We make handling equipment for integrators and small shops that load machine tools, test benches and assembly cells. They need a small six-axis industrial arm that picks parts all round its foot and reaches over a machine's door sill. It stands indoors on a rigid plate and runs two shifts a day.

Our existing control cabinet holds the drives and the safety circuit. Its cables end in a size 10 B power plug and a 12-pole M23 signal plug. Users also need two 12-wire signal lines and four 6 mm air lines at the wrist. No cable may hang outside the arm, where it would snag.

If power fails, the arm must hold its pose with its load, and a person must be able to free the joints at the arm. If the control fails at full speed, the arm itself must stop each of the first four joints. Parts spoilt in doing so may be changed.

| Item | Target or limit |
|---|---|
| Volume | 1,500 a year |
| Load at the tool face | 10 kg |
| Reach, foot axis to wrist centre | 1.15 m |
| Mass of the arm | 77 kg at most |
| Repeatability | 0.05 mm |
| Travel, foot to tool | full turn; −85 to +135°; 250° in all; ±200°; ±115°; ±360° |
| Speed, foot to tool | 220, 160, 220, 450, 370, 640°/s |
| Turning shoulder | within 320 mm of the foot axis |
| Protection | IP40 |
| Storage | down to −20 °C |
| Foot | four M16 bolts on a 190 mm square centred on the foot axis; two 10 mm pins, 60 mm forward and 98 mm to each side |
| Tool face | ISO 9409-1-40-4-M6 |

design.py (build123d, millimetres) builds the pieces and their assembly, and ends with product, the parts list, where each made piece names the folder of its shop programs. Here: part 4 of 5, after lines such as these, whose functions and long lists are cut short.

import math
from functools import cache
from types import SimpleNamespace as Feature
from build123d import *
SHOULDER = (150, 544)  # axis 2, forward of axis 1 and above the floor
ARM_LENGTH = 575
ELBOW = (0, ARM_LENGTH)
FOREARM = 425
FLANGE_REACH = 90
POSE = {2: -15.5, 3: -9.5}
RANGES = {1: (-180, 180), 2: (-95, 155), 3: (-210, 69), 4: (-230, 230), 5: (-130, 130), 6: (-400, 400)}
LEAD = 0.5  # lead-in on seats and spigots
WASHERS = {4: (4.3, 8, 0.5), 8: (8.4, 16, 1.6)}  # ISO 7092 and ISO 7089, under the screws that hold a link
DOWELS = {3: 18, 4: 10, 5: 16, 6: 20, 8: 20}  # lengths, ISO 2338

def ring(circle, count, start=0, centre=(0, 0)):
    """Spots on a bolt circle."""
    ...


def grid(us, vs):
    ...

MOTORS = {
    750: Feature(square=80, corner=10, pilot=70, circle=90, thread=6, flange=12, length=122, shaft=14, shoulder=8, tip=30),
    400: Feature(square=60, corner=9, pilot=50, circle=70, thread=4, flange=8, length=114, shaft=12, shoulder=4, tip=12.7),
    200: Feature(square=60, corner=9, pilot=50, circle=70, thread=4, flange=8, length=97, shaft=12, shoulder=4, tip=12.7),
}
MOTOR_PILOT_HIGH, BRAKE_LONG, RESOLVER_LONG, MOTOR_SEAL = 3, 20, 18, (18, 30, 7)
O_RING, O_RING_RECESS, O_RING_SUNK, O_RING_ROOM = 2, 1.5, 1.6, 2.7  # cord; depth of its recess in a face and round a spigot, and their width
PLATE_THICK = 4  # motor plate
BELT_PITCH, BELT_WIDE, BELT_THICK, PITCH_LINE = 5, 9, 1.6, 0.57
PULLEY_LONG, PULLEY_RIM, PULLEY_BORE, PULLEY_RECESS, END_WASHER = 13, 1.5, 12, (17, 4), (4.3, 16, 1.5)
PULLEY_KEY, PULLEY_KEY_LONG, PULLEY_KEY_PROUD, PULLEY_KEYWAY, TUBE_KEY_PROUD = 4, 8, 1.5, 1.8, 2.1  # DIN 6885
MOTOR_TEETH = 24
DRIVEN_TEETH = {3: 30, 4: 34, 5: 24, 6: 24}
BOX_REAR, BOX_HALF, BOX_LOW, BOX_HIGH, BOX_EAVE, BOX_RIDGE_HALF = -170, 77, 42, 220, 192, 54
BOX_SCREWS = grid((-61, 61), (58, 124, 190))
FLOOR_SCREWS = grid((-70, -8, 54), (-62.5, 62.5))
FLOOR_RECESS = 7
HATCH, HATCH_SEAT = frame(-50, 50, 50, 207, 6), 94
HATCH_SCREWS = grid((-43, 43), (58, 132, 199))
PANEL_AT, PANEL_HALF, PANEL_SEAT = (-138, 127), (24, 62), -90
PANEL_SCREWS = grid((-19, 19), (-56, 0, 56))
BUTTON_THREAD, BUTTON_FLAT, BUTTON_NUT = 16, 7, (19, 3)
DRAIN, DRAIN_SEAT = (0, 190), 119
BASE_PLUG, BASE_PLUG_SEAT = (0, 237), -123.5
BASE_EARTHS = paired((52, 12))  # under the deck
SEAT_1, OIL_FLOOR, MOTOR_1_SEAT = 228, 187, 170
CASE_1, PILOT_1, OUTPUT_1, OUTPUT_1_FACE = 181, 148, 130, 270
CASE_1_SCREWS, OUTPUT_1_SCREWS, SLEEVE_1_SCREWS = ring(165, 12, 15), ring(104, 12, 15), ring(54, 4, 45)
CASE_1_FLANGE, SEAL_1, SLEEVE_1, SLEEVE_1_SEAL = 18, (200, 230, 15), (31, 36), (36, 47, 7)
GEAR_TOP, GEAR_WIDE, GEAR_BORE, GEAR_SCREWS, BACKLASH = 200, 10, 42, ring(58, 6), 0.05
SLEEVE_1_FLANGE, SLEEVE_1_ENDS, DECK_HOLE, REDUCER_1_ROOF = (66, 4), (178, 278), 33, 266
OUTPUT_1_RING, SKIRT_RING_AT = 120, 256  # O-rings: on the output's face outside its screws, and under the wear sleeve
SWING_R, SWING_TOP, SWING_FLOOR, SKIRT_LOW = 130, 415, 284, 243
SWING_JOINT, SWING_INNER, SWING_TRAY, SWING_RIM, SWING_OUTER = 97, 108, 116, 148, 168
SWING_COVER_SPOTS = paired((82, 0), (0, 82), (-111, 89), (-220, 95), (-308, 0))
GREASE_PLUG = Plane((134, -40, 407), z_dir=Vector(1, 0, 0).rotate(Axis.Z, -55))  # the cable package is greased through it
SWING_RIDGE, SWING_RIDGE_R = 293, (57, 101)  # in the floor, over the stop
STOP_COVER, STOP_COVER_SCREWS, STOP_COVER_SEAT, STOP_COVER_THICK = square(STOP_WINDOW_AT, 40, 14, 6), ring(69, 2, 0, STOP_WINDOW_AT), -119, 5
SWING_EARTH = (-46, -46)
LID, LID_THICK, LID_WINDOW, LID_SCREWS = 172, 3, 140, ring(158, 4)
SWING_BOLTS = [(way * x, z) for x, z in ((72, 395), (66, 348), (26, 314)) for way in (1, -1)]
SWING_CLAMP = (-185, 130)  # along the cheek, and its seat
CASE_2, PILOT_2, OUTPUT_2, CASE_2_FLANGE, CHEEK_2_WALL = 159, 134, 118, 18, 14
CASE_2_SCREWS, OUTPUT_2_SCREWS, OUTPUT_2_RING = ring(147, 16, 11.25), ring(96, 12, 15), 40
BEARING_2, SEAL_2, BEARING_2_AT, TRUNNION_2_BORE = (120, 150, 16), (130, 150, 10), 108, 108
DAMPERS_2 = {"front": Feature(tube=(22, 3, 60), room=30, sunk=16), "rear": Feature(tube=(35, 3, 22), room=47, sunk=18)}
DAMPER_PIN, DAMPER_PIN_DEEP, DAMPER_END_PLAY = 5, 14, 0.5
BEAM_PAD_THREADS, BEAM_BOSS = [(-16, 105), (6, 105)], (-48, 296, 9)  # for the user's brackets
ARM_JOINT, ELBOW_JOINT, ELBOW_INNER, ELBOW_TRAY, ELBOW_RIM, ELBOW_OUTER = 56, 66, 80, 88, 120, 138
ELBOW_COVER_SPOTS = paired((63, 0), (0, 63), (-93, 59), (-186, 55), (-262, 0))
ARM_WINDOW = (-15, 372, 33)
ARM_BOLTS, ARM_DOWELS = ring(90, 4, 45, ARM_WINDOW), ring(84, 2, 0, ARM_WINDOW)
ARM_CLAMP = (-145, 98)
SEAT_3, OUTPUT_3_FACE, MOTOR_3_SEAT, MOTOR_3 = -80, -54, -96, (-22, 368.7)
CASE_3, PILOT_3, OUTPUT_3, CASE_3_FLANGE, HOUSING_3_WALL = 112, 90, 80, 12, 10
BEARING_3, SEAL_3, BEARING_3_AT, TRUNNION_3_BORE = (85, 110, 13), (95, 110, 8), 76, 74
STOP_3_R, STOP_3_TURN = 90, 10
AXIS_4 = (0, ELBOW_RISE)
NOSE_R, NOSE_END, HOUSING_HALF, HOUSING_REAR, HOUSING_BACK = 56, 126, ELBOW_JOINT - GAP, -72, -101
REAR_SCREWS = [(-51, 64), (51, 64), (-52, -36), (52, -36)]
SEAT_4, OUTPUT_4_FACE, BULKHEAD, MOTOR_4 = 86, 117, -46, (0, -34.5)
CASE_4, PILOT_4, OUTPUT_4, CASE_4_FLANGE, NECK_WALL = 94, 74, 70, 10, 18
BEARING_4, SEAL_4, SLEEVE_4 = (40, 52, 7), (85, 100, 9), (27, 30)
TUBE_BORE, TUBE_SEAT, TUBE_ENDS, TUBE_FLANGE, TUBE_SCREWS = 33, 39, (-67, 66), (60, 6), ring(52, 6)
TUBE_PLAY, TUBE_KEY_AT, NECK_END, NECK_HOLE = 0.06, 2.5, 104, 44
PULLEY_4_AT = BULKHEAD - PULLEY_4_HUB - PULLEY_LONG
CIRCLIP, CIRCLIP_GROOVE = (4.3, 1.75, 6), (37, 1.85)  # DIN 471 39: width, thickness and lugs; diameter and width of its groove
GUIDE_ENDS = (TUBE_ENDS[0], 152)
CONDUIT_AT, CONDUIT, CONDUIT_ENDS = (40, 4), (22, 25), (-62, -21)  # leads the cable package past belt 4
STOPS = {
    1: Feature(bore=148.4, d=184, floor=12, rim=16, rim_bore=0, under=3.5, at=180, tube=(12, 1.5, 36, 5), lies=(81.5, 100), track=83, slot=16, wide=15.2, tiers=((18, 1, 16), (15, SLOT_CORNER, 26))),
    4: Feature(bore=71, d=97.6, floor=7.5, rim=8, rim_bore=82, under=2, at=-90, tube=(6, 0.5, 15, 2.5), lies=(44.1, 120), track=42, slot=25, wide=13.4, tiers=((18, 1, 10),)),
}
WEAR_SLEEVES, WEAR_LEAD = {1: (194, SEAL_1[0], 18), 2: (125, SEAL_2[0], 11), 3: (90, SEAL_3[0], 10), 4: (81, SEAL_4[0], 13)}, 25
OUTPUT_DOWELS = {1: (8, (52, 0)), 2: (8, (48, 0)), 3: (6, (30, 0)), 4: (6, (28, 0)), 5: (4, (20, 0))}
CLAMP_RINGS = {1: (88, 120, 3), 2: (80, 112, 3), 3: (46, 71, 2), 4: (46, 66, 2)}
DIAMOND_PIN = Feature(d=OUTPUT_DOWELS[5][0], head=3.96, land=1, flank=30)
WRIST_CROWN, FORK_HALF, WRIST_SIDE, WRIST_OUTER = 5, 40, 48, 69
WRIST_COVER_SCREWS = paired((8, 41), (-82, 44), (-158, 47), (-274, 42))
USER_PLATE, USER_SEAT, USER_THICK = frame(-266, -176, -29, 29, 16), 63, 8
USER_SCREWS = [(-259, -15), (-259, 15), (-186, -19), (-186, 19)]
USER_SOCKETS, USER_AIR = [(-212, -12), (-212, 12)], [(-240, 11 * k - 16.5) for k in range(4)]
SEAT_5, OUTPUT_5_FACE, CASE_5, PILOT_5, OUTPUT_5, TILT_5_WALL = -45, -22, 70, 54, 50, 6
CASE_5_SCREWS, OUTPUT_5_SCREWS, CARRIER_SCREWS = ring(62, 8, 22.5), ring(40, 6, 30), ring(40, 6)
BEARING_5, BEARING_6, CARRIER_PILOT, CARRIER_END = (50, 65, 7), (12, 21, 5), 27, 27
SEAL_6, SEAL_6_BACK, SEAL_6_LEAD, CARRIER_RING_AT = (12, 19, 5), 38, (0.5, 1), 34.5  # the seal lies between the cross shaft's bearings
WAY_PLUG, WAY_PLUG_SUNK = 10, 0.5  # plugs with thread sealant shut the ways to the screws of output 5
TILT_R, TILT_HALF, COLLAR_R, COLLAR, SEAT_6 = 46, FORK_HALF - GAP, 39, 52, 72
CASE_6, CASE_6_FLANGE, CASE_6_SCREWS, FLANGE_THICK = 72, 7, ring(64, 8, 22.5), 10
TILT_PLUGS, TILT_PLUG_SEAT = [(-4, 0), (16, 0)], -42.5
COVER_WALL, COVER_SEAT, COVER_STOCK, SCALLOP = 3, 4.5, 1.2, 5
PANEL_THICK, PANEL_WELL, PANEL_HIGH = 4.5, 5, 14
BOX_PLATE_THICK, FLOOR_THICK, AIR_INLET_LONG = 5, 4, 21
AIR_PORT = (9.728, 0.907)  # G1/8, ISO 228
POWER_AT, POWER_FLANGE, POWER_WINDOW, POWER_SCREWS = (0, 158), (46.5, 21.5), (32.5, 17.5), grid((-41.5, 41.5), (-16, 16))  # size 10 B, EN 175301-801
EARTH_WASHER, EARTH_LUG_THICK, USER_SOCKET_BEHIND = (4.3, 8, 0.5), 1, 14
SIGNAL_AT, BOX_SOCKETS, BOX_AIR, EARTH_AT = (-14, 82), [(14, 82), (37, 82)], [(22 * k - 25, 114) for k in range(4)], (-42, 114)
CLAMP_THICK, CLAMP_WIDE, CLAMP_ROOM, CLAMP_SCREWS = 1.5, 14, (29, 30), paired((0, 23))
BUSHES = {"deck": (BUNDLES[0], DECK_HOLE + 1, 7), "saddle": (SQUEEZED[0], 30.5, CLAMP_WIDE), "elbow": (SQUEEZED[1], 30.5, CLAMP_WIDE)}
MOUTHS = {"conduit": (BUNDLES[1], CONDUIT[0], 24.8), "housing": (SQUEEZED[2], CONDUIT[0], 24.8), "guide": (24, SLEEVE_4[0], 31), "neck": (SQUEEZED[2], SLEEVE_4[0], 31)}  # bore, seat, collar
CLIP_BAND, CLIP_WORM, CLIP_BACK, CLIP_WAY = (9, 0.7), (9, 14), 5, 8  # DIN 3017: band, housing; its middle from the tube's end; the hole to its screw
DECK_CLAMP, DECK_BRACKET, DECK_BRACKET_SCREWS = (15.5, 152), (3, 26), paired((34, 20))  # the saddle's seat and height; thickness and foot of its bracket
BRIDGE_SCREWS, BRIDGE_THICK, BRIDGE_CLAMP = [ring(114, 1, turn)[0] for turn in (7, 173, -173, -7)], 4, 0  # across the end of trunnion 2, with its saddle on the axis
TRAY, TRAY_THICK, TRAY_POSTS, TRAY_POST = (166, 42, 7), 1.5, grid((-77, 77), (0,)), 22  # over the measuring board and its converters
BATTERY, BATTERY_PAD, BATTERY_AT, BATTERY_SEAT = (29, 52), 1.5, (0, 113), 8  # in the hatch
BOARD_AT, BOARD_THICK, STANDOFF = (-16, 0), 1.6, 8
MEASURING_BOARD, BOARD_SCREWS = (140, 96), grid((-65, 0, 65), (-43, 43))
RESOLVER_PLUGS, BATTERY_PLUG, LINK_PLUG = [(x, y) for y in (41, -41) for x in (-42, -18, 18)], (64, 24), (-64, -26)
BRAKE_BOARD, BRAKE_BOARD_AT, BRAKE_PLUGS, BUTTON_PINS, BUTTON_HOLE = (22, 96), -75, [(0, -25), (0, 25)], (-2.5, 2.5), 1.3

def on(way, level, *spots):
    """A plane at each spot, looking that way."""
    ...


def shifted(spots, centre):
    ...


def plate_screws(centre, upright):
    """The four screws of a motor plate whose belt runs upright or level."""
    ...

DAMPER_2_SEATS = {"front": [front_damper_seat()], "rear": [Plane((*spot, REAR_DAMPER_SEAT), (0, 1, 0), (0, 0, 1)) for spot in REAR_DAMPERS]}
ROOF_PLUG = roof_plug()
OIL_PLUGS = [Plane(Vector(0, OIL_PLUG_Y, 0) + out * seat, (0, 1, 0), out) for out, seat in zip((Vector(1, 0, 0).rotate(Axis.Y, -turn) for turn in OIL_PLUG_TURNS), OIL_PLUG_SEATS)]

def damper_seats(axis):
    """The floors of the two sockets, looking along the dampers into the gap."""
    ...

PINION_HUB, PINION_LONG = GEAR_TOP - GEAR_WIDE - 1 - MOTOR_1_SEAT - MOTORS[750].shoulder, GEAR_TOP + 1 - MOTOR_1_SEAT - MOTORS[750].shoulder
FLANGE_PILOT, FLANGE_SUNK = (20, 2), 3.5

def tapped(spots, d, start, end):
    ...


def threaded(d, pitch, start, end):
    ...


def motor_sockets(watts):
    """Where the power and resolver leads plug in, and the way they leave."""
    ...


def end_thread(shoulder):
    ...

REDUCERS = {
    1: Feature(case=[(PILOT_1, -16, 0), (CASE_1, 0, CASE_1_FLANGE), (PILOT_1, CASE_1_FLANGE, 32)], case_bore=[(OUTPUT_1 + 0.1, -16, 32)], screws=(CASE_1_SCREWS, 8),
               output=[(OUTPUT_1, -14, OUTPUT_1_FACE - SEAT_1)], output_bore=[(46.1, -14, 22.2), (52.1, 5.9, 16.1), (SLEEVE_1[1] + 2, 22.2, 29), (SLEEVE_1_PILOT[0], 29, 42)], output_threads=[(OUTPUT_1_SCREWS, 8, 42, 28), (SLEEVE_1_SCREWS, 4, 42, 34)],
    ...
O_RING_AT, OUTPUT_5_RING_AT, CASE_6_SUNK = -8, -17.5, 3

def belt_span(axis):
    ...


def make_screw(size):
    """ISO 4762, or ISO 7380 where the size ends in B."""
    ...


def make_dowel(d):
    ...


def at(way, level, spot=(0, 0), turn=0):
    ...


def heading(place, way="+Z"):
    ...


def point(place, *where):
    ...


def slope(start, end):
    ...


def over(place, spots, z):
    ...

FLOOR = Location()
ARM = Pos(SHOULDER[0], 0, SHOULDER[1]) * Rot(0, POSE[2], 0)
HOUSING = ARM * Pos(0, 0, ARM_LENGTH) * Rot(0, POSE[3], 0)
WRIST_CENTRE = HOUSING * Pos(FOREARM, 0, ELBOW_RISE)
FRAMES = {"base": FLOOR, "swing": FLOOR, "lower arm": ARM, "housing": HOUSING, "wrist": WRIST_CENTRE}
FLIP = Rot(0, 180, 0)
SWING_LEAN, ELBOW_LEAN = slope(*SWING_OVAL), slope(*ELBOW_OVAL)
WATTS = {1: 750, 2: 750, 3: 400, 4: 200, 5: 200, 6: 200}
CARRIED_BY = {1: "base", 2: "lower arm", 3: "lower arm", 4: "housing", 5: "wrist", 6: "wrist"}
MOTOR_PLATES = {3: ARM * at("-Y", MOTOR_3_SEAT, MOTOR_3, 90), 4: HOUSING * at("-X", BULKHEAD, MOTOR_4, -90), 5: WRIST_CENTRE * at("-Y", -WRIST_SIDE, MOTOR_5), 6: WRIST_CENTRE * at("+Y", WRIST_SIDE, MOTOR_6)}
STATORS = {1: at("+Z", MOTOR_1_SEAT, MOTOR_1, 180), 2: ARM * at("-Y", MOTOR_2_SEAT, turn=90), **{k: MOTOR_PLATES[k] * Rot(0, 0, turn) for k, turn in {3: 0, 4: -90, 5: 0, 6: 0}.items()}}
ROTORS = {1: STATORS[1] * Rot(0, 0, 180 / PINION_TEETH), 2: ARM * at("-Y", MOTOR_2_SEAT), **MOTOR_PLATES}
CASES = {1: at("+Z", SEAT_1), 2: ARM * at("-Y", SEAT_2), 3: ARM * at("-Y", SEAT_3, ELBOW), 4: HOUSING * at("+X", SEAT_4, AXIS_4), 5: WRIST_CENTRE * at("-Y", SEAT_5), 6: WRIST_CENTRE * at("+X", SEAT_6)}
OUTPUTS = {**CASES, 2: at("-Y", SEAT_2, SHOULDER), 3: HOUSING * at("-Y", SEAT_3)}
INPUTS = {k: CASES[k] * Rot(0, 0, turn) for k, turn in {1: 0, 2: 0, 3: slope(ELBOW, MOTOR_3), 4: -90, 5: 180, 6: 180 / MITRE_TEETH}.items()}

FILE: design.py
BELTS = {k: place * Pos(0, 0, MOTORS[WATTS[k]].shoulder) for k, place in {3: ARM * at("-Y", MOTOR_3_SEAT, ELBOW, slope(MOTOR_3, ELBOW)), **{k: MOTOR_PLATES[k] * Pos(belt_span(k), 0, 0) for k in (4, 5, 6)}}.items()}
MOTOR_PULLEYS = {k: place * Pos(0, 0, MOTORS[WATTS[k]].shoulder) for k, place in MOTOR_PLATES.items()}
DRIVEN_PULLEYS = {k: place * (Pos(0, 0, PULLEY_LONG) * FLIP if k == 4 else Rot(0, 0, 180)) for k, place in BELTS.items()}
PULLEY_BODIES = {**{f"motor {k}": place for k, place in MOTOR_PULLEYS.items()}, "input 3": DRIVEN_PULLEYS[3], "input 5": DRIVEN_PULLEYS[5], "cross shaft": DRIVEN_PULLEYS[6]}
END_WASHERS = {body: place * Pos(0, 0, PULLEY_LONG - PULLEY_RECESS[1]) for body, place in PULLEY_BODIES.items()}
TUBE, CROSS_SHAFT, CARRIER = INPUTS[4] * Pos(0, 0, -SEAT_4), WRIST_CENTRE * at("+Y", 0, turn=180), WRIST_CENTRE * at("+Y", 0)
MITRES = CROSS_SHAFT, INPUTS[6] * Pos(0, 0, -SEAT_6)
KEYS = TUBE * Pos(TUBE_SEAT / 2 + TUBE_KEY_PROUD, 0, PULLEY_4_AT + TUBE_KEY_AT), DRIVEN_PULLEYS[6] * Pos(PULLEY_BORE / 2 + PULLEY_KEY_PROUD, 0, 0)
PINION, CENTRE_GEAR, SLEEVE = ROTORS[1] * Pos(0, 0, MOTORS[750].shoulder), at("+Z", GEAR_TOP - GEAR_WIDE), at("+Z", OUTPUT_1_FACE)
TOOL_FLANGE = WRIST_CENTRE * at("+X", FLANGE_REACH - FLANGE_THICK)

SWING_COVERS = at("-Y", -SWING_RIM, SHOULDER, SWING_LEAN), at("+Y", SWING_RIM, SHOULDER, -SWING_LEAN)
ELBOW_COVERS = ARM * at("-Y", -ELBOW_RIM, ELBOW, ELBOW_LEAN), ARM * at("+Y", ELBOW_RIM, ELBOW, -ELBOW_LEAN)
WRIST_COVERS = WRIST_CENTRE * at("-Y", -WRIST_SIDE), WRIST_CENTRE * at("+Y", WRIST_SIDE)
REAR_COVER, HATCH_PLACE, LID_PLACE = HOUSING * at("-X", HOUSING_REAR, turn=180), at("+X", HATCH_SEAT), at("+Z", SWING_TOP - LID_THICK - 1)
PANEL_PLACE, BRAKE_BOARD_PLACE, USER_PLACE = at("-Y", PANEL_SEAT, PANEL_AT), at("+Y", BRAKE_BOARD_AT, PANEL_AT), WRIST_CENTRE * at("+Z", USER_SEAT)
FLOOR_PLACE, BOX_PLACE = at("+Z", FLOOR_RECESS - FLOOR_THICK), at("+X", BOX_REAR - BOX_PLATE_THICK)
BOARD_PLACE, BATTERY_PLACE = FLOOR_PLACE * Pos(*BOARD_AT, STANDOFF), HATCH_PLACE * Pos(*BATTERY_AT, BATTERY_SEAT) * FLIP
STOP_PLACES = {k: CASES[k] * Pos(0, 0, REDUCERS[k].case[1][2]) * Rot(0, 0, stop.at) for k, stop in STOPS.items()}
DOG_PLACES = {k: STOP_PLACES[k] * Pos(0, 0, stop.floor) for k, stop in STOPS.items()}
DAMPER_2_PLACES = {end: [seat.location * at("+X", 0, (0, DAMPERS_2[end].tube[0] / 2)) for seat in seats] for end, seats in DAMPER_2_SEATS.items()}
DAMPER_PINS = [seat.offset(DAMPERS_2[end].tube[1] - DOWELS[DAMPER_PIN] / 2).location for end, seats in DAMPER_2_SEATS.items() for seat in seats]
STOP_3_PLACE, CONDUIT_PLACE = HOUSING * at("-Y", -HOUSING_HALF, turn=STOP_3_TURN) * Pos(STOP_3_R, 0, 0), HOUSING * at("+X", 0, CONDUIT_AT)
EARTHS = [BOX_PLACE * Pos(*EARTH_AT, BOX_PLATE_THICK), *[at("-Z", MOTOR_1_SEAT, spot, turn) for spot, turn in zip(BASE_EARTHS, (180, 0))], at("+Z", SWING_RIDGE, SWING_EARTH, -135)]
EARTH_SCREWS = [place * Pos(0, 0, EARTH_WASHER[2] + EARTH_LUG_THICK) for place in EARTHS]
OUTPUT_WALLS = {1: SWING_FLOOR - OUTPUT_1_FACE, 2: CHEEK_2_WALL, 3: HOUSING_3_WALL, 4: NECK_WALL, 5: TILT_5_WALL, 6: FLANGE_THICK - FLANGE_SUNK}
MOTOR_RINGS = [STATORS[k] * Pos(0, 0, O_RING_RECESS / 2) for k in (1, 2)]
BRIDGE_FACE = BEARING_2_AT + BEARING_2[2] + BRIDGE_THICK
BRIDGE_PLACE, TRAY_PLACE, STOP_COVER_PLACE = ARM * at("-Y", BRIDGE_FACE), FLOOR_PLACE * Pos(*BOARD_AT, TRAY_POST), at("+X", STOP_COVER_SEAT - STOP_COVER_THICK)
SADDLES = (BATTERY_PLACE * Rot(0, 0, 90), SWING_COVERS[1] * Pos(SWING_CLAMP[0], 0, SWING_CLAMP[1] - SWING_RIM), ELBOW_COVERS[1] * Pos(ARM_CLAMP[0], 0, ARM_CLAMP[1] - ELBOW_RIM),
           at("-X", DECK_CLAMP[0], (0, DECK_CLAMP[1]), -90), ARM * at("+Y", BRIDGE_FACE, (0, BRIDGE_CLAMP), -90))
CLIPS = CONDUIT_PLACE * at("+Z", CONDUIT_ENDS[1] - CLIP_BACK, turn=-90), HOUSING * at("+X", GUIDE_ENDS[1] - CLIP_BACK, AXIS_4, 90)


def behind(*spots):
    """Places on the outside of the connector plate."""
    return [place * FLIP for place in over(BOX_PLACE, spots, 0)]


def case_screws(axis, rise=0):
    return over(CASES[axis], REDUCERS[axis].screws[0], REDUCERS[axis].case[1][2] + rise)


def motor_screws(axis):
    motor = MOTORS[WATTS[axis]]
    return [place * FLIP for place in over(STATORS[axis], ring(motor.circle, 4, 45), -motor.flange)]


def off_output(axis, rise):
    """The place so far from the face of a reducer's output, looking away from it."""
    _, _, face, end = REDUCERS[axis].output_threads[0]
    return OUTPUTS[axis] * Pos(0, 0, face) * Rot(0 if face > end else 180, 0, 0) * Pos(0, 0, rise)


def output_screws(axis, rise=0):
    return over(off_output(axis, OUTPUT_WALLS[axis]), REDUCERS[axis].output_threads[0][0], rise)


def output_dowel(axis):
    return off_output(axis, 0) * Pos(OUTPUT_DOWELS[axis][1])


def support_screws(rise=0):
    """Those of the swing's bolted cheek, and those of the lower arm's."""
    return located(FLOOR, on("+Y", SWING_TRAY - 2 + rise, *SWING_BOLTS)), located(ARM, on("+Y", ELBOW_TRAY - 2 + rise, *ARM_BOLTS))


def located(frame_place, planes):
    return [frame_place * plane.location for plane in planes]


def dampers(axis):
    return located(STOP_PLACES[axis], damper_seats(axis))


IN_SADDLE = at("+X", -CLAMP_WIDE / 2, (0, CLAMP_ROOM[1] / 2))

OIL_PLUG_PLACES = [*located(ARM, OIL_PLUGS), at("+Y", DRAIN_SEAT, DRAIN), GREASE_PLUG.location, *located(WRIST_CENTRE, on("-X", TILT_PLUG_SEAT, *TILT_PLUGS))]
BLACK_PLUG_PLACES = at("-X", BASE_PLUG_SEAT, BASE_PLUG), ROOF_PLUG.location

# Each set of screws: its size, its body and its places. All are zinc-flake coated and go in with thread locker;
SCREWS = {
    "floor plate": ("M4x10B", "base", [place * FLIP for place in over(FLOOR_PLACE, FLOOR_SCREWS, 0)]),
    "board": ("M3x6", "base", over(BOARD_PLACE, BOARD_SCREWS, BOARD_THICK)),
    "saddle 1": ("M4x6", "base", over(SADDLES[0], CLAMP_SCREWS, CLAMP_THICK)),
    "saddle 2": ("M4x8", "swing", over(SADDLES[1], CLAMP_SCREWS, CLAMP_THICK)),
    "saddle 3": ("M4x8", "lower arm", over(SADDLES[2], CLAMP_SCREWS, CLAMP_THICK)),
    "saddle 4": ("M4x6", "base", over(SADDLES[3], CLAMP_SCREWS, CLAMP_THICK)),
    "saddle 5": ("M4x6", "lower arm", over(SADDLES[4], CLAMP_SCREWS, CLAMP_THICK)),
    "deck bracket": ("M4x10", "base", located(FLOOR, on("-Z", MOTOR_1_SEAT - DECK_BRACKET[0], *DECK_BRACKET_SCREWS))),
    "cable bridge": ("M3x10", "lower arm", located(ARM, on("+Y", BRIDGE_FACE, *BRIDGE_SCREWS))),
    "drip tray": ("M3x6", "base", over(TRAY_PLACE, TRAY_POSTS, TRAY_THICK)),
    "stop cover": ("M4x12", "swing", [place * FLIP for place in over(STOP_COVER_PLACE, STOP_COVER_SCREWS, 0)]),
    "connector plate": ("M4x12", "base", behind(*BOX_SCREWS)),
    "power socket": ("M4x10", "base", over(behind(POWER_AT)[0], POWER_SCREWS, 4)),
    "earth plate": ("M4x6", "base", EARTH_SCREWS[:1]),
    "earth base": ("M4x8", "base", EARTH_SCREWS[1:3]),
    "earth swing": ("M4x8", "swing", EARTH_SCREWS[3:]),
    "button panel": ("M3x10", "base", over(PANEL_PLACE, PANEL_SCREWS, PANEL_THICK)),
    "hatch": ("M4x12", "base", over(HATCH_PLACE, HATCH_SCREWS, COVER_SEAT)),
    "pinion": ("M5x12", "motor 1", [PINION * Pos(0, 0, PINION_LONG + 2)]),
    "centre gear": ("M4x12", "input 1", [place * FLIP for place in over(CENTRE_GEAR, GEAR_SCREWS, 4.5)]),
    "case 1": ("M8x40", "base", case_screws(1, STOPS[1].under)),
    "cable sleeve": ("M4x10", "swing", over(SLEEVE, SLEEVE_1_SCREWS, SLEEVE_1_FLANGE[1])),
    "output 1": ("M8x30", "swing", output_screws(1, CLAMP_RINGS[1][2])),
    "lid": ("M4x10B", "swing", over(LID_PLACE, LID_SCREWS, LID_THICK)),
    "input 2": ("M5x20", "motor 2", [INPUTS[2] * Pos(0, 0, REDUCERS[2].input_bore[0][2])]),
    "case 2": ("M6x30", "lower arm", case_screws(2)),
    "output 2": ("M8x30", "swing", output_screws(2, CLAMP_RINGS[2][2])),
    "swing support": ("M8x35", "swing", support_screws(WASHERS[8][2])[0]),
    "case 3": ("M5x25", "lower arm", case_screws(3)),
    "output 3": ("M6x25", "housing", output_screws(3, CLAMP_RINGS[3][2])),
    "arm support": ("M8x45", "lower arm", support_screws(WASHERS[8][2])[1]),
    "bracket thread": ("M8x8", "lower arm", located(ARM, on("+Y", ARM_JOINT, BEAM_BOSS))),
    "drive tube": ("M3x12", "input 4", [place * FLIP for place in over(TUBE, TUBE_SCREWS, TUBE_ENDS[1] - TUBE_FLANGE[1])]),
    "case 4": ("M5x25", "housing", case_screws(4, STOPS[4].under)),
    "output 4": ("M5x30", "wrist", output_screws(4, CLAMP_RINGS[4][2])),
    "case 5": ("M3x10", "wrist", case_screws(5)),
    "output 5": ("M4x16", "tilt", output_screws(5, WASHERS[4][2])),
    "carrier": ("M3x16", "tilt", over(CARRIER, CARRIER_SCREWS, WRIST_SIDE)),
    "case 6": ("M3x10", "tilt", case_screws(6, -CASE_6_SUNK)),
    "output 6": ("M3x12", "flange", output_screws(6)),
    "user plate": ("M3x12", "wrist", over(USER_PLACE, USER_SCREWS, USER_THICK)),
    "rear cover": ("M4x12", "housing", over(REAR_COVER, REAR_SCREWS, COVER_SEAT)),
    **{f"motor {k}": ("M6x20" if watts == 750 else "M4x12", CARRIED_BY[k], motor_screws(k)) for k, watts in WATTS.items()},
    **{f"motor plate {k}": ("M4x10", CARRIED_BY[k], over(place, plate_screws((0, 0), False), PLATE_THICK)) for k, place in MOTOR_PLATES.items()},
    **{f"swing cover {k + 1}": ("M4x12", "swing", over(place, SWING_COVER_SPOTS, COVER_SEAT)) for k, place in enumerate(SWING_COVERS)},
    **{f"elbow cover {k + 1}": ("M4x12", "lower arm", over(place, ELBOW_COVER_SPOTS, COVER_SEAT)) for k, place in enumerate(ELBOW_COVERS)},
    **{f"wrist cover {k + 1}": ("M4x12", "wrist", over(place, WRIST_COVER_SCREWS, COVER_SEAT)) for k, place in enumerate(WRIST_COVERS)},
    **{f"pulley of {body}": ("M4x8B", body, [place * Pos(0, 0, END_WASHER[2])]) for body, place in END_WASHERS.items()},
}


def screws(size):
    return [place * make_screw(size) for its_size, _, places in SCREWS.values() if its_size == size for place in places]


def dowel_pins(d, *middles):
    return [place * Pos(0, 0, -DOWELS[d] / 2) * make_dowel(d) for place in middles]


def screw_names(key):
    """The copies of one set."""
    size, _, places = SCREWS[key]
    before = sum(len(other[2]) for other in list(SCREWS.values())[:list(SCREWS).index(key)] if other[0] == size)
    return [f"Screw {size}-{before + k + 1}" for k in range(len(places))]


# Cable package. The trunk's corners, each with its link and the number of its bundle
SADDLE_MIDDLE, U_TURN, SAG = CLAMP_ROOM[1] / 2, -87, 5
CHEEK_ENTRY = point(SADDLES[1], -41, 0, SADDLE_MIDDLE)  # over the swing's window, in line with its saddle
LOOP = [(27, 0), (42, 68), (147, 68)]  # the slack for axis 2, from the swing's saddle along and across the cheek
FLAT, FLATTENED = [(0, 105, 30), (0, 63, 62)], (1.45, 0.68)  # where the bundle passes motor 2, so much wider and lower
TRUNK = [
    ("base", (0, 0, 100), 0),
    ("swing", (0, 0, CHEEK_ENTRY[2]), 0),
    ("swing", CHEEK_ENTRY, 0),
    *[("swing", point(SADDLES[1], *spot, SADDLE_MIDDLE), 0) for spot in LOOP],
    ("lower arm", (0, BRIDGE_FACE + SADDLE_MIDDLE, BRIDGE_CLAMP - 22), 0),
    ("lower arm", (0, BRIDGE_FACE + SADDLE_MIDDLE, BRIDGE_CLAMP + 34), 0),
    *[("lower arm", spot, 0) for spot in FLAT],
    ("lower arm", (-22, 31, 66), 0),
    ("lower arm", (ARM_WINDOW[0], 31, ARM_WINDOW[1]), 1),
    ("lower arm", (ARM_WINDOW[0], ARM_CLAMP[1] + SADDLE_MIDDLE, ARM_WINDOW[1]), 1),
    ("lower arm", (0, ARM_CLAMP[1] + SADDLE_MIDDLE, ARM_LENGTH), 1),
    ("housing", (10, *CONDUIT_AT), 2),
    ("housing", (U_TURN, *CONDUIT_AT), 2),
    ("housing", (U_TURN, *AXIS_4), 2),
    ("wrist", (GUIDE_ENDS[1] + 15 - FOREARM, 0, 0), 2),
]
LEAVES = {2: -11, 3: -8, 4: -5}  # the last corner of a motor's leads, from the trunk's end
WRAP_PLACE = ARM * Plane(FLAT[0], (1, 0, 0), Vector(FLAT[1]) - Vector(FLAT[0])).offset(8).location
AIR_LANES, LANES = ring(8.6, 4), ring(18.8, 12, -30)
CORE_LANES, UPPER_LANES = ring(4.7, 3), ring(15.4, 9)  # beyond motor 3


def fixed(body, *points):
    return [(body, Vector(point(FRAMES[body], *p))) for p in points]


def trunk(lane, upper=None, last=-1):
    """One lane's corners from the second to the last; the lane keeps its place in each bundle round the bends."""
    corners, across, lanes, wide = [fixed(body, p)[0][1] for body, p, _ in TRUNK], [Vector(1, 0, 0), Vector(0, 1, 0)], [], Vector(heading(ARM, "+X"))
    for before, here, after, (body, spot, bundle) in zip(corners, corners[1:], [*corners[2:], 2 * corners[-1] - corners[-2]], TRUNK[1:len(TRUNK) + last + 1]):
        come, go = (here - before).normalized(), (after - here).normalized()
        mitre, (u, v) = (come + go).normalized(), upper if bundle else lane
        offset = (across[0] * u + across[1] * v) * (0.9 if bundle == 2 else 1)
        if spot in FLAT:
            offset = offset * FLATTENED[1] + wide * offset.dot(wide) * (FLATTENED[0] - FLATTENED[1])
        lanes.append((body, here + offset - come * (offset.dot(mitre) / come.dot(mitre))))
        across = [way - mitre * 2 * way.dot(mitre) for way in across]
    return lanes


def cable(d, finish, corners):
    """A cable that runs straight between its corners and rounds each of them."""
    spots = [p for _, p in corners]
    ways = [(b - a).normalized() for a, b in zip(spots, spots[1:])]
    turns = [0, *[math.tan(math.radians(a.get_angle(b)) / 2) for a, b in zip(ways, ways[1:])], 0]
    room = [(b - a).length * 0.97 / (p + q + 1e-6) for a, b, p, q in zip(spots, spots[1:], turns, turns[1:])]
    through = [(corners[0][0], spots[0], ways[0])]
    for k in range(1, len(corners) - 1):
        reach = max(0.5, min(3.6 * d, room[k - 1], room[k]) * turns[k])
        through += [(corners[k][0], spots[k] - ways[k - 1] * reach, ways[k - 1]), (corners[k][0], spots[k] + ways[k] * reach, ways[k])]
    through.append((corners[-1][0], spots[-1], ways[-1]))
    return {"d": d, "finish": finish, "through": [[body, [round(v, 2) for v in p], [round(v, 4) for v in way]] for body, p, way in through]}


def into_motor(axis, socket, lead):
    """The last two corners of a lead to a motor's power (0) or resolver (1) socket."""
    where, way = motor_sockets(WATTS[axis])[socket]
    return [(CARRIED_BY[axis], Vector(point(STATORS[axis], *(Vector(where) + Vector(way) * s)))) for s in (lead, 0)]


def from_box(spot, deep, lead=20):
    return fixed("base", *[(BOX_REAR - BOX_PLATE_THICK + deep + s, *spot) for s in (0, lead)])


def round_motor_1(lane, z):
    return fixed("base", (-104, 52, z + SAG), (lane[0], 52, z + SAG), (*lane, z))


def from_board(plug, z):
    u, v, top = point(BOARD_PLACE, *plug, BOARD_THICK + 6)
    return fixed("base", (u, v, top), (u, v, z))


def from_lug(number, lead):
    return fixed("swing" if number == 3 else "base", *[point(EARTH_SCREWS[number], 0, 9 + s, 1.5) for s in (0, lead)])


def to_motor(axis, socket, lane):
    """From the base's middle to a motor."""
    if axis == 2:
        plug = into_motor(2, socket, 26)
        return trunk(lane, last=LEAVES[2]) + [("lower arm", plug[0][1] + Vector(heading(ARM)) * 40)] + plug
    if axis == 3:
        return trunk(lane, last=LEAVES[3]) + into_motor(3, socket, 60)
    upper = CORE_LANES[axis - 4] if socket else UPPER_LANES[{4: 8, 5: 1, 6: 5}[axis]]
    if axis == 4:
        return trunk(lane, upper, LEAVES[4]) + fixed("housing", (16, 52, -13 - 11 * (1 - socket))) + into_motor(4, socket, 20)
    if axis == 5:
        return trunk(lane, upper) + fixed("wrist", (-243, 10 + 8 * socket, -41), (-166, 14, -41), (-166, 40, -30)) + into_motor(5, socket, 17)
    return trunk(lane, upper) + into_motor(6, socket, 24)


def cable_package():
    power_pins, earth_pins, pins = shifted(grid((18, 0, -18), (10, 0, -10)), POWER_AT), shifted([(-28, 6), (-28, -6)], POWER_AT), 12
    power_lanes, resolver_lanes, user_lanes = {2: 3, 3: 5, 4: 7, 5: 1, 6: 10}, {2: 4, 3: 6, 4: 8, 5: 0, 6: 11}, (2, 9)
    leads = [cable(5.5, "orange rubber", from_box(power_pins[5], pins, 22) + fixed("base", (-104, -52, 130), (-26, -52, 34)) + into_motor(1, 0, 22)),
             cable(4, "green rubber", from_board(RESOLVER_PLUGS[0], 36) + into_motor(1, 1, 20))]
    for k, axis in enumerate(range(2, 7)):
        lane = LANES[power_lanes[axis]]
        leads.append(cable(5.5 if axis == 2 else 5, "orange rubber", from_box(power_pins[k], pins) + round_motor_1(lane, 124 - 5.5 * k) + to_motor(axis, 0, lane)))
        lane, z = LANES[resolver_lanes[axis]], 48 - 3 * k
        leads.append(cable(4, "green rubber", from_board(RESOLVER_PLUGS[k + 1], z + SAG) + fixed("base", (*lane, z)) + to_motor(axis, 1, lane)))
    for k, (inlet, (x, y), lane) in enumerate(zip(BOX_AIR, USER_AIR, AIR_LANES)):
        tail = fixed("wrist", (x, y, 10), (x, y, USER_SEAT - 12))
        leads.append(cable(6, "blue plastic", from_box(inlet, AIR_INLET_LONG, 14) + round_motor_1(lane, 76 + 6.5 * k) + trunk(lane, UPPER_LANES[2 * k]) + tail))
    for k, (inlet, (x, y)) in enumerate(zip(BOX_SOCKETS, USER_SOCKETS)):
        lane, tail = LANES[user_lanes[k]], fixed("wrist", (-250, y, 38), (x, y, 38), (x, y, USER_SEAT + USER_THICK - USER_SOCKET_BEHIND))
        leads.append(cable(4.5, "black rubber", from_box(inlet, USER_SOCKET_BEHIND) + round_motor_1(lane, 70 - 5 * k) + trunk(lane, UPPER_LANES[3 + 4 * k]) + tail))
    for plug, pin in zip(BRAKE_PLUGS, power_pins[7:]):
        start = point(BRAKE_BOARD_PLACE, *plug, BOARD_THICK + 6)
        leads.append(cable(4, "black rubber", fixed("base", start, (start[0], -40, start[2])) + from_box(pin, pins, 25)[::-1]))
    for side, colour in ((-1, "red"), (1, "black")):
        start = [point(BATTERY_PLACE, *p) for p in ((4 * side, -26, 24), (4 * side, -38, 24), (4 * side, -38, 55))]
        leads.append(cable(1.6, colour + " plastic", fixed("base", *start) + from_board((BATTERY_PLUG[0], BATTERY_PLUG[1] + side), 45)[::-1]))
    earths = [from_lug(0, 14) + from_box(earth_pins[1], pins, 23)[::-1],
              from_lug(2, 16) + fixed("base", (40, -52, 160), (-104, -52, 160)) + from_box(earth_pins[0], pins)[::-1],
              from_lug(1, 12) + fixed("base", (52, 33, 130), (0, 0, 130)) + fixed("swing", (0, 0, 335), (-12, -45, 335)) + from_lug(3, 16)[::-1]]
    link = from_box(SIGNAL_AT, 12) + from_board(LINK_PLUG, 50)[::-1]
    return leads + [cable(5, "green rubber", link), *[cable(2.5, "yellow plastic", corners) for corners in earths]]


def copies(piece, *numbers):
    return [f"{piece}-{k}" for k in numbers or (1,)]


def motor(axis, parts=("stator", "brake", "resolver", "rotor")):
    number = [k for k in WATTS if WATTS[k] == WATTS[axis]].index(axis) + 1
    return [f"Motor {WATTS[axis]} W {part}-{number}" for part in parts]


def reducer(axis, parts=("case", "output", "input")):
    return [f"Reducer {axis} {part}-1" for part in parts]


def bearing(name, number=1):
    return [f"Bearing {name} {side} ring-{number}" for side in ("inner", "outer")]


def put(names, place=None, way="+Z", travel=150):
    step = {"put": [names] if isinstance(names, str) else names}
    return {**step, "from": heading(place, way), "travel": travel} if place else step


def screwed(key, travel=150):
    return put(screw_names(key), SCREWS[key][2][0], travel=travel)


def group(name, place, way, travel, *work):
    return [{"group": name, "steps": list(work)}, put("@" + name, place, way, travel)]


MOTOR_PULLEY = {3: "Pulley 24-1", 4: "Pulley 24-2", 5: "Pulley 24-3", 6: "Pulley 24-4"}
DRIVEN_PULLEY = {3: "Pulley 30-1", 4: "Pulley 34-1", 5: "Pulley 24-5", 6: "Pulley 24-6"}


def belt_drive(axis):
    """The motor goes in with its plate; then the belt is laid round its two pulleys, and they are slid on together."""
    place, ends = MOTOR_PLATES[axis], [body for body in END_WASHERS if body in (f"motor {axis}", "cross shaft" if axis == 6 else f"input {axis}")]
    return [*group(f"motor {axis}", place, "+Z", 180, put(motor(axis)), put(f"Motor plate-{axis - 2}", place), screwed(f"motor {axis}", 140)), screwed(f"motor plate {axis}"),
            *group(f"belt {axis}", place, "+Z", 150, put([MOTOR_PULLEY[axis], DRIVEN_PULLEY[axis]]), {**put(f"Belt {axis}-1"), "in_place": "wound"}),
            *[step for body in ends for step in (put(end_washer(body), place), screwed(f"pulley of {body}"))]]


def end_washer(body):
    return f"End washer-{list(END_WASHERS).index(body) + 1}"


def stop(axis):
    """The stop flange and the reducer are screwed down together; then the dampers are pushed into their sockets, and the dog is laid in the gap."""
    place, socket = CASES[axis], STOPS[axis].tube[3]
    tubes = [{**put(f"Damper {axis}-{k + 1}"), "path": [[(socket + LEAD) * v for v in heading(seat)], [100 * v for v in heading(place)]]} for k, seat in enumerate(dampers(axis))]
    return [put(f"Stop flange {axis}-1", place), screwed(f"case {axis}"), *tubes, put(f"Dog {axis}-1", place)]


PINNED_DAMPERS = dict(zip(["Damper 2 front-1", *copies("Damper 2 rear", 1, 2)], copies("Dowel 5", 1, 2, 3)))


def stop_2():
    """Each damper gets its pin on the bench, and is then pushed into its pocket."""
    return [step for (damper, pin), place in zip(PINNED_DAMPERS.items(), DAMPER_PINS) for step in group(damper.lower(), place, "+Z", 40, put(damper), put(pin, place, "-Z"))]


SADDLE_BUSHES = {2: "Bush saddle-1", 3: "Bush elbow-1", 4: "Bush saddle-2", 5: "Bush saddle-3"}


def saddled(number):
    place = SADDLES[number - 1]
    return [put(SADDLE_BUSHES[number], place), put(f"Saddle-{number}", place), screwed(f"saddle {number}")]


def clamped(axis, travel):
    return [put(f"Clamp ring {axis}-1", off_output(axis, 0), travel=travel), screwed(f"output {axis}", travel)]


def earthed(key, travel, *numbers):
    place = EARTHS[numbers[0] - 1]
    return [put(copies("Serrated washer", *numbers), place, travel=travel), put(copies("Earth lug", *numbers), place, travel=travel), screwed(key, travel)]


def cover(piece, number, place):
    return [put(f"{piece}-{number}", place), screwed(f"{piece.lower()} {number}")]


def made(piece, material, finish, threads=()):
    return {piece: {"folder": piece.lower().replace(" ", "_"), "material": material, "finish": finish, **({"threads": threads} if threads else {})}}


def bought(piece, name, material, finish, grams, threads=()):
    return {piece: {"bought": name, "material": material, "finish": finish, "grams": grams, **({"threads": threads} if threads else {})}}


def hinge(name, body, moves, place, way="+Z", **more):
    return {"name": name, "type": "hinge", "on": body, "moves": moves, "at": point(place), "axis": heading(place, way), **more}


def axis_joint(axis, body, moves, place, way):
    return hinge(f"axis {axis}", body, moves, place, way, range=[end - POSE.get(axis, 0) for end in RANGES[axis]])


# Catalogue names, and grams of each part
MOTOR_NAMES = {watts: f"compact AC servo motor {watts} W {torque} Nm 230 V with 24 V brake, resolver and {shaft}"
               for watts, torque, shaft in ((750, 2.39, "keyed shaft for an oil seal"), (400, 1.27, "short keyed shaft"), (200, 0.64, "short keyed shaft"))}
MOTOR_GRAMS = {750: (1600, 600, 650, 150), 400: (950, 300, 350, 100), 200: (600, 210, 290, 90)}
REDUCER_NAMES = {1: "hollow cycloidal reducer RV-27C", 2: "cycloidal reducer RV-42N 164:1", 3: "flat strain wave reducer size 32 100:1", 4: "hollow strain wave reducer size 25 50:1", 5: "sealed flat strain wave reducer size 20 80:1", 6: "sealed strain wave reducer size 17 50:1"}
REDUCER_GRAMS = {1: (2900, 5200, 400), 2: (2000, 4100, 200), 3: (1000, 1200, 200), 4: (520, 680, 200), 5: (230, 350, 70), 6: (330, 220, 80)}
BEARINGS = {"6824": (BEARING_2, 560), "6817": (BEARING_3, 270), "6808": (BEARING_4, 33), "6810": (BEARING_5, 50), "6801": (BEARING_6, 6)}
SEALS = {"motor": MOTOR_SEAL, "sleeve": SLEEVE_1_SEAL, "axis 1": SEAL_1, "axis 2": SEAL_2, "axis 3": SEAL_3, "axis 4": SEAL_4, "cross shaft": SEAL_6}
O_RINGS = {"1": 143, "2": 129, "5": 46, "6": 52, "motor": MOTORS[750].pilot, "output": OUTPUT_2_RING, "swing": OUTPUT_1_RING, "skirt": 188, "sleeve": 38, "carrier": 23, "window": 40}  # bores as bought
WHITE, SAND_CAST, DIE_CAST = "#f1f1ee paint", "aluminium A356", "aluminium A380"

def pieces():
    table = {}
    for piece in ("Base", "Swing", "Swing support", "Lower arm", "Arm support", "Housing", "Wrist body", "Tilt housing"):
        table |= made(piece, SAND_CAST, WHITE)
    for piece in ("Swing cover", "Elbow cover", "Wrist cover", "Rear cover", "Hatch", "Button panel"):
        table |= made(piece, DIE_CAST, WHITE)
    for piece in ("Connector plate", "Swing lid", "User plate", "Stop cover"):
        table |= made(piece, "aluminium 5052-H32", WHITE)
    for piece in ("Floor plate", "Motor plate", "Deck bracket", "Cable bridge", "Saddle", "Drip tray"):
        table |= made(piece, "steel DC01" if piece in ("Saddle", "Drip tray") else "mild steel S235", "zinc steel")
    for piece in ("Dog 1", "Dog 4", *[f"Clamp ring {axis}" for axis in CLAMP_RINGS]):
        table |= made(piece, "structural steel S355", "zinc steel")
    for piece in ("Pulley 34", "Drive tube", "Guide tube", "Conduit"):
        table |= made(piece, "aluminium 6061-T6", "aluminium")
    for piece in ("Pinion", "Centre gear"):
        table |= made(piece, "case-hardening steel 16MnCr5", "steel")
    for piece in ("Cable sleeve", "Bearing carrier", "Cross shaft", "Stop flange 1", "Stop flange 4"):
        table |= made(piece, "steel C45", "steel")
    table |= made("Tool flange", "alloy steel 42CrMo4", "blackened steel") | made("Measuring board", "FR4", "green plastic") | made("Brake board", "FR4", "green plastic")
    for watts, name in MOTOR_NAMES.items():
        size, (stator, rotor, brake, resolver) = MOTORS[watts], MOTOR_GRAMS[watts]
        table |= bought(f"Motor {watts} W stator", name, "steel", "black paint", stator)
        table |= bought(f"Motor {watts} W rotor", name, "steel", "steel", rotor, tapped([(0, 0)], 5, size.tip, size.tip - 13) if watts == 750 else end_thread(size.shoulder))
        table |= bought(f"Motor {watts} W brake", name, "steel", "dark grey paint", brake) | bought(f"Motor {watts} W resolver", name, "aluminium", "black paint", resolver)
    for axis, name in REDUCER_NAMES.items():
        unit = REDUCERS[axis]
        for part, grams, threads in zip(("case", "output", "input"), REDUCER_GRAMS[axis], ((), unit.output_threads, unit.input_threads)):
            threads = end_thread(unit.input[-1][1]) if part == "input" and axis in (3, 5) else [hole for row in threads for hole in tapped(*row)]
            table |= bought(f"Reducer {axis} {part}", name, "steel", "blackened steel" if axis == 6 else "steel", grams, threads)
    for name, ((bore, d, wide), grams) in BEARINGS.items():
        for side, share in (("inner", 0.4), ("outer", 0.6)):
            table |= bought(f"Bearing {name} {side} ring", f"sealed ball bearing {name} C3 {bore} x {d} x {wide}", "steel", "steel", round(grams * share))
    for name, (bore, d, wide) in SEALS.items():
        table |= bought(f"Seal {name}", f"radial shaft seal DIN 3760 {bore} x {d} x {wide}", "rubber NBR", "black rubber", round(d * d * wide / 3500))
    for axis, (bore, d, long) in WEAR_SLEEVES.items():
        table |= bought(f"Wear sleeve {axis}", f"shaft wear sleeve {bore} x {d} x {long}, 58 HRC, plunge-ground", "steel", "steel", round((d * d - bore * bore) * long / 185))
    for axis in STOPS:
        table |= made(f"Damper {axis}", "mild steel S235", "steel")
    for piece in ("Damper 2 front", "Damper 2 rear", "Damper 3", "Stop sleeve"):
        table |= made(piece, "mild steel S235", WHITE)
    for teeth, grams in ((MOTOR_TEETH, 28), (DRIVEN_TEETH[3], 50)):
        table |= bought(f"Pulley {teeth}", f"timing pulley HTD {teeth}-5M-{BELT_WIDE} with two flanges, bore {PULLEY_BORE} H7, keyway and counterbore", "aluminium", "aluminium", grams)
    for axis, teeth in DRIVEN_TEETH.items():
        length = BELT_PITCH * round(2 * belt_span(axis) / BELT_PITCH + (teeth + MOTOR_TEETH) / 2)
        table |= bought(f"Belt {axis}", f"timing belt HTD {length}-5M-{BELT_WIDE}", "rubber CR", "black rubber", round(length * 0.033))
    for size in dict.fromkeys(size for size, _, _ in SCREWS.values()):
        standard = "ISO7380" if size.endswith("B") else "ISO4762"
        table[f"Screw {size}"] = {"bought": f"{standard} {size.rstrip('B')}", "finish": "zinc steel"}
    table |= {f"Dowel {d}": {"bought": f"ISO2338 {d}x{long}"} for d, long in DOWELS.items() if d != DIAMOND_PIN.d} | {"Standoff": {"bought": f"STANDOFF M3x{STANDOFF}"}, "Tray post": {"bought": f"STANDOFF M3x{TRAY_POST}"}, "Washer 8": {"bought": "ISO7089 M8"}}
    table |= bought("Dowel 4", f"diamond locating pin, shank {DIAMOND_PIN.d} m6, head {DIAMOND_PIN.head}, {DOWELS[DIAMOND_PIN.d]} long, hardened", "steel", "steel", 0.8)
    table |= bought("Washer 4", "washer ISO 7092 4, 300 HV", "steel", "zinc steel", 0.15) | bought("End washer", "washer 4.3 x 16 x 1.5", "steel", "zinc steel", 2.2)
    table |= bought("Key", "parallel key DIN 6885 A 4 x 4 x 8", "steel", "steel", 0.9) | bought("Serrated washer", "serrated lock washer DIN 6798 A 4.3", "steel", "zinc steel", 0.15)
    for name, bore in O_RINGS.items():
        table |= bought(f"O-ring {name}", f"O-ring {bore} x {O_RING}", "rubber NBR", "black rubber", round((bore + O_RING) / 80, 1))
    table |= bought("Circlip", f"retaining ring DIN 471 {TUBE_SEAT} x {CIRCLIP[1]}", "spring steel", "blackened steel", 5.9)
    for name, size in (("housing", "16-27"), ("neck", "20-32")):
        table |= bought(f"Clip {name}", f"worm-drive hose clip DIN 3017 {size} x {CLIP_BAND[0]}", "steel", "zinc steel", 12)
    table |= bought("Cable wrap", "spiral cable wrap 25, polyethylene", "HDPE", "black plastic", 3)
    for piece in ("Circlip", "Cable wrap"):
        table[piece]["flexible"] = True
    for name, (bore, d, long) in BUSHES.items():
        table |= bought(f"Bush {name}", f"slit cable bush {bore} x {d} x {long}", "rubber NBR", "black rubber", round((d * d - bore**2) * long / 1050))
    for name, (bore, seat, _) in MOUTHS.items():
        table |= bought(f"Bush {name}", f"slit end bush {bore} x {seat} with rounded collar", "TPU", "black plastic", 2)
    table |= bought("Pinion washer", "washer ISO 7094 5", "steel", "steel", 3) | bought("Earth lug", "ring terminal M4 for 2.5 mm2", "copper", "tin", 0.6)
    table |= bought("Mitre gear", "mitre gear m1.25 z20 bore 10 with pin hole, hardened", "steel", "blackened steel", 30)
    table |= bought("Plug cap", "sealing cap VK 68 x 8", "rubber NBR", "light grey plastic", 25) | bought("Battery", "primary lithium battery pack 7.2 V 5 Ah with diodes and lead", "PVC", "blue plastic", 75)
    table |= bought("Foam pad", "self-adhesive foam strip 25 x 1.5", "EPDM foam", "black rubber", 0.4)
    table |= bought("Oil coupler", "self-sealing oil coupler M12x1.5", "steel", "zinc steel", 45, threaded(12, 1.5, 0, -10)) | bought("Oil plug", "plug DIN 908 M10x1 with sealing ring", "steel", WHITE, 6, threaded(10, 1, 0, -8))
    table |= bought("Black plug", "plug DIN 908 M12x1.5 with sealing ring", "steel", "blackened steel", 12, threaded(12, 1.5, 0, -12))
    table |= bought("Way plug", "set screw DIN 913 M10x1 x 8, coated with thread sealant", "steel", "steel", 3, threaded(WAY_PLUG, 1, 0, -8))
    table |= bought("Button", "sealed push button M16x1 with flat, 24 V 3 A, board pins", "PA6", "black plastic", 9, threaded(BUTTON_THREAD, 1, 0, -11))
    table |= bought("Button nut", "panel nut M16x1", "brass", "nickel", 3, [{"male": False, "d": BUTTON_THREAD, "pitch": 1, "from": [0, 0, 0], "to": [0, 0, BUTTON_NUT[1]]}])
    table |= bought("User socket", "M12 panel feed-through 12 pins, M16x1.5", "brass", "nickel", 22, threaded(16, 1.5, 0, -8)) | bought("Signal socket", "M23 panel socket 12 pins, M20x1.5", "brass", "nickel", 55, threaded(20, 1.5, 0, -8))
    table |= bought("Power socket", "bulkhead connector size 10 B, modules of 8 contacts 400 V 16 A and 2 x 12 contacts 250 V 10 A, two earth terminals", "aluminium", "grey paint", 210)
    table |= bought("Air inlet", "bulkhead push-in fitting 6 mm, M14x1, with G1/8 port", "brass", "nickel", 24,
                    [*threaded(14, 1, 0, -12), {"male": False, "d": AIR_PORT[0], "pitch": AIR_PORT[1], "from": [0, 0, 9], "to": [0, 0, 1]}])
    table |= bought("Air outlet", "push-in fitting 6 mm M5", "brass", "nickel", 4, threaded(5, 0.8, 0, -3.5))
    return table


def bodies():
    links = {
        "base": [],
        "swing": ["Swing-1", "Swing support-1", "Swing lid-1", "Cable sleeve-1", "Wear sleeve 1-1", "Seal axis 2-1", "O-ring output-1", "Bush saddle-1", "Saddle-2", "Earth lug-4", "Serrated washer-4", bearing("6824")[1],
                  *PINNED_DAMPERS, *PINNED_DAMPERS.values(), "Oil plug-4", "Black plug-2", *copies("Swing cover", 1, 2), *copies("Dowel 8", 1, 2, 3, 4), *copies("Washer 8", *range(1, 7)),
                  "Reducer 1 output-1", "Reducer 2 output-1", "Clamp ring 1-1", "Clamp ring 2-1", "Stop cover-1", "O-ring window-1", "O-ring swing-1", "O-ring skirt-1", "O-ring sleeve-1"],
        "lower arm": ["Lower arm-1", "Arm support-1", "Wear sleeve 2-1", "Seal axis 3-1", "Seal motor-2", "O-ring motor-2", "O-ring 2-1", "Bush elbow-1", "Saddle-3", bearing("6824")[0], bearing("6817")[1],
                      *copies("Oil plug", 1, 2), *copies("Elbow cover", 1, 2), *copies("Dowel 6", 1, 2), *copies("Washer 8", *range(7, 11)), "Reducer 2 case-1", "Reducer 3 case-1",
                      "Cable bridge-1", "Bush saddle-3", "Saddle-5", "Cable wrap-1", *copies("Damper 3", 1, 2)],
        "housing": ["Housing-1", "Rear cover-1", "Wear sleeve 3-1", "Seal axis 4-1", "Stop sleeve-1", "Stop flange 4-1", *copies("Damper 4", 1, 2), "Conduit-1", "Bush conduit-1", "Bush housing-1", "Clip housing-1", bearing("6817")[0], bearing("6808")[1],
                    "Reducer 3 output-1", "Clamp ring 3-1", "Dowel 6-3", "Reducer 4 case-1"],
        "wrist": ["Wrist body-1", "Wear sleeve 4-1", "Guide tube-1", "Bush guide-1", "Bush neck-1", "Clip neck-1", "Plug cap-1", "User plate-1", bearing("6810")[1], *copies("Wrist cover", 1, 2), *copies("User socket", 3, 4), *copies("Air outlet", 1, 2, 3, 4),
                  "Reducer 4 output-1", "Clamp ring 4-1", "Dowel 6-4", "Reducer 5 case-1"],
        "tilt": ["Tilt housing-1", "Bearing carrier-1", *copies("Oil plug", 5, 6), bearing("6810")[0], bearing("6801", 1)[1], bearing("6801", 2)[1], "Reducer 5 output-1", *copies("Washer 4", *range(1, 7)), "Dowel 4-1", "Reducer 6 case-1",
                 "Seal cross shaft-1", "O-ring 5-1", "O-ring 6-1", "O-ring carrier-1", *copies("Way plug", *range(1, 7))],
        "flange": ["Tool flange-1", "Reducer 6 output-1"],
        **{f"dog {axis}": [f"Dog {axis}-1"] for axis in STOPS},
        "input 1": ["Reducer 1 input-1", "Centre gear-1"],
        "input 3": ["Reducer 3 input-1", DRIVEN_PULLEY[3]],
        "input 4": ["Reducer 4 input-1", "Drive tube-1", "Key-1", DRIVEN_PULLEY[4], "Circlip-1", bearing("6808")[0]],
        "input 5": ["Reducer 5 input-1", DRIVEN_PULLEY[5]],
        "input 6": ["Reducer 6 input-1", "Mitre gear-2", "Dowel 3-2"],
        "cross shaft": ["Cross shaft-1", "Mitre gear-1", "Dowel 3-1", "Key-2", DRIVEN_PULLEY[6], bearing("6801", 1)[0], bearing("6801", 2)[0]],
        "motor 1": ["Pinion-1", "Pinion washer-1"],
        "motor 2": ["Reducer 2 input-1"],
        **{f"motor {axis}": [pulley_copy] for axis, pulley_copy in MOTOR_PULLEY.items()},
    }
    for axis, body in CARRIED_BY.items():
        links[f"motor {axis}"] += motor(axis, ["rotor"])
        links[body] += motor(axis, ["stator", "brake", "resolver"]) + ([f"Motor plate-{axis - 2}", f"Belt {axis}-1"] if axis > 2 else [])
    for body in END_WASHERS:
        links[body].append(end_washer(body))
    for key, (_, body, _) in SCREWS.items():
        links[body] += screw_names(key)
    return links
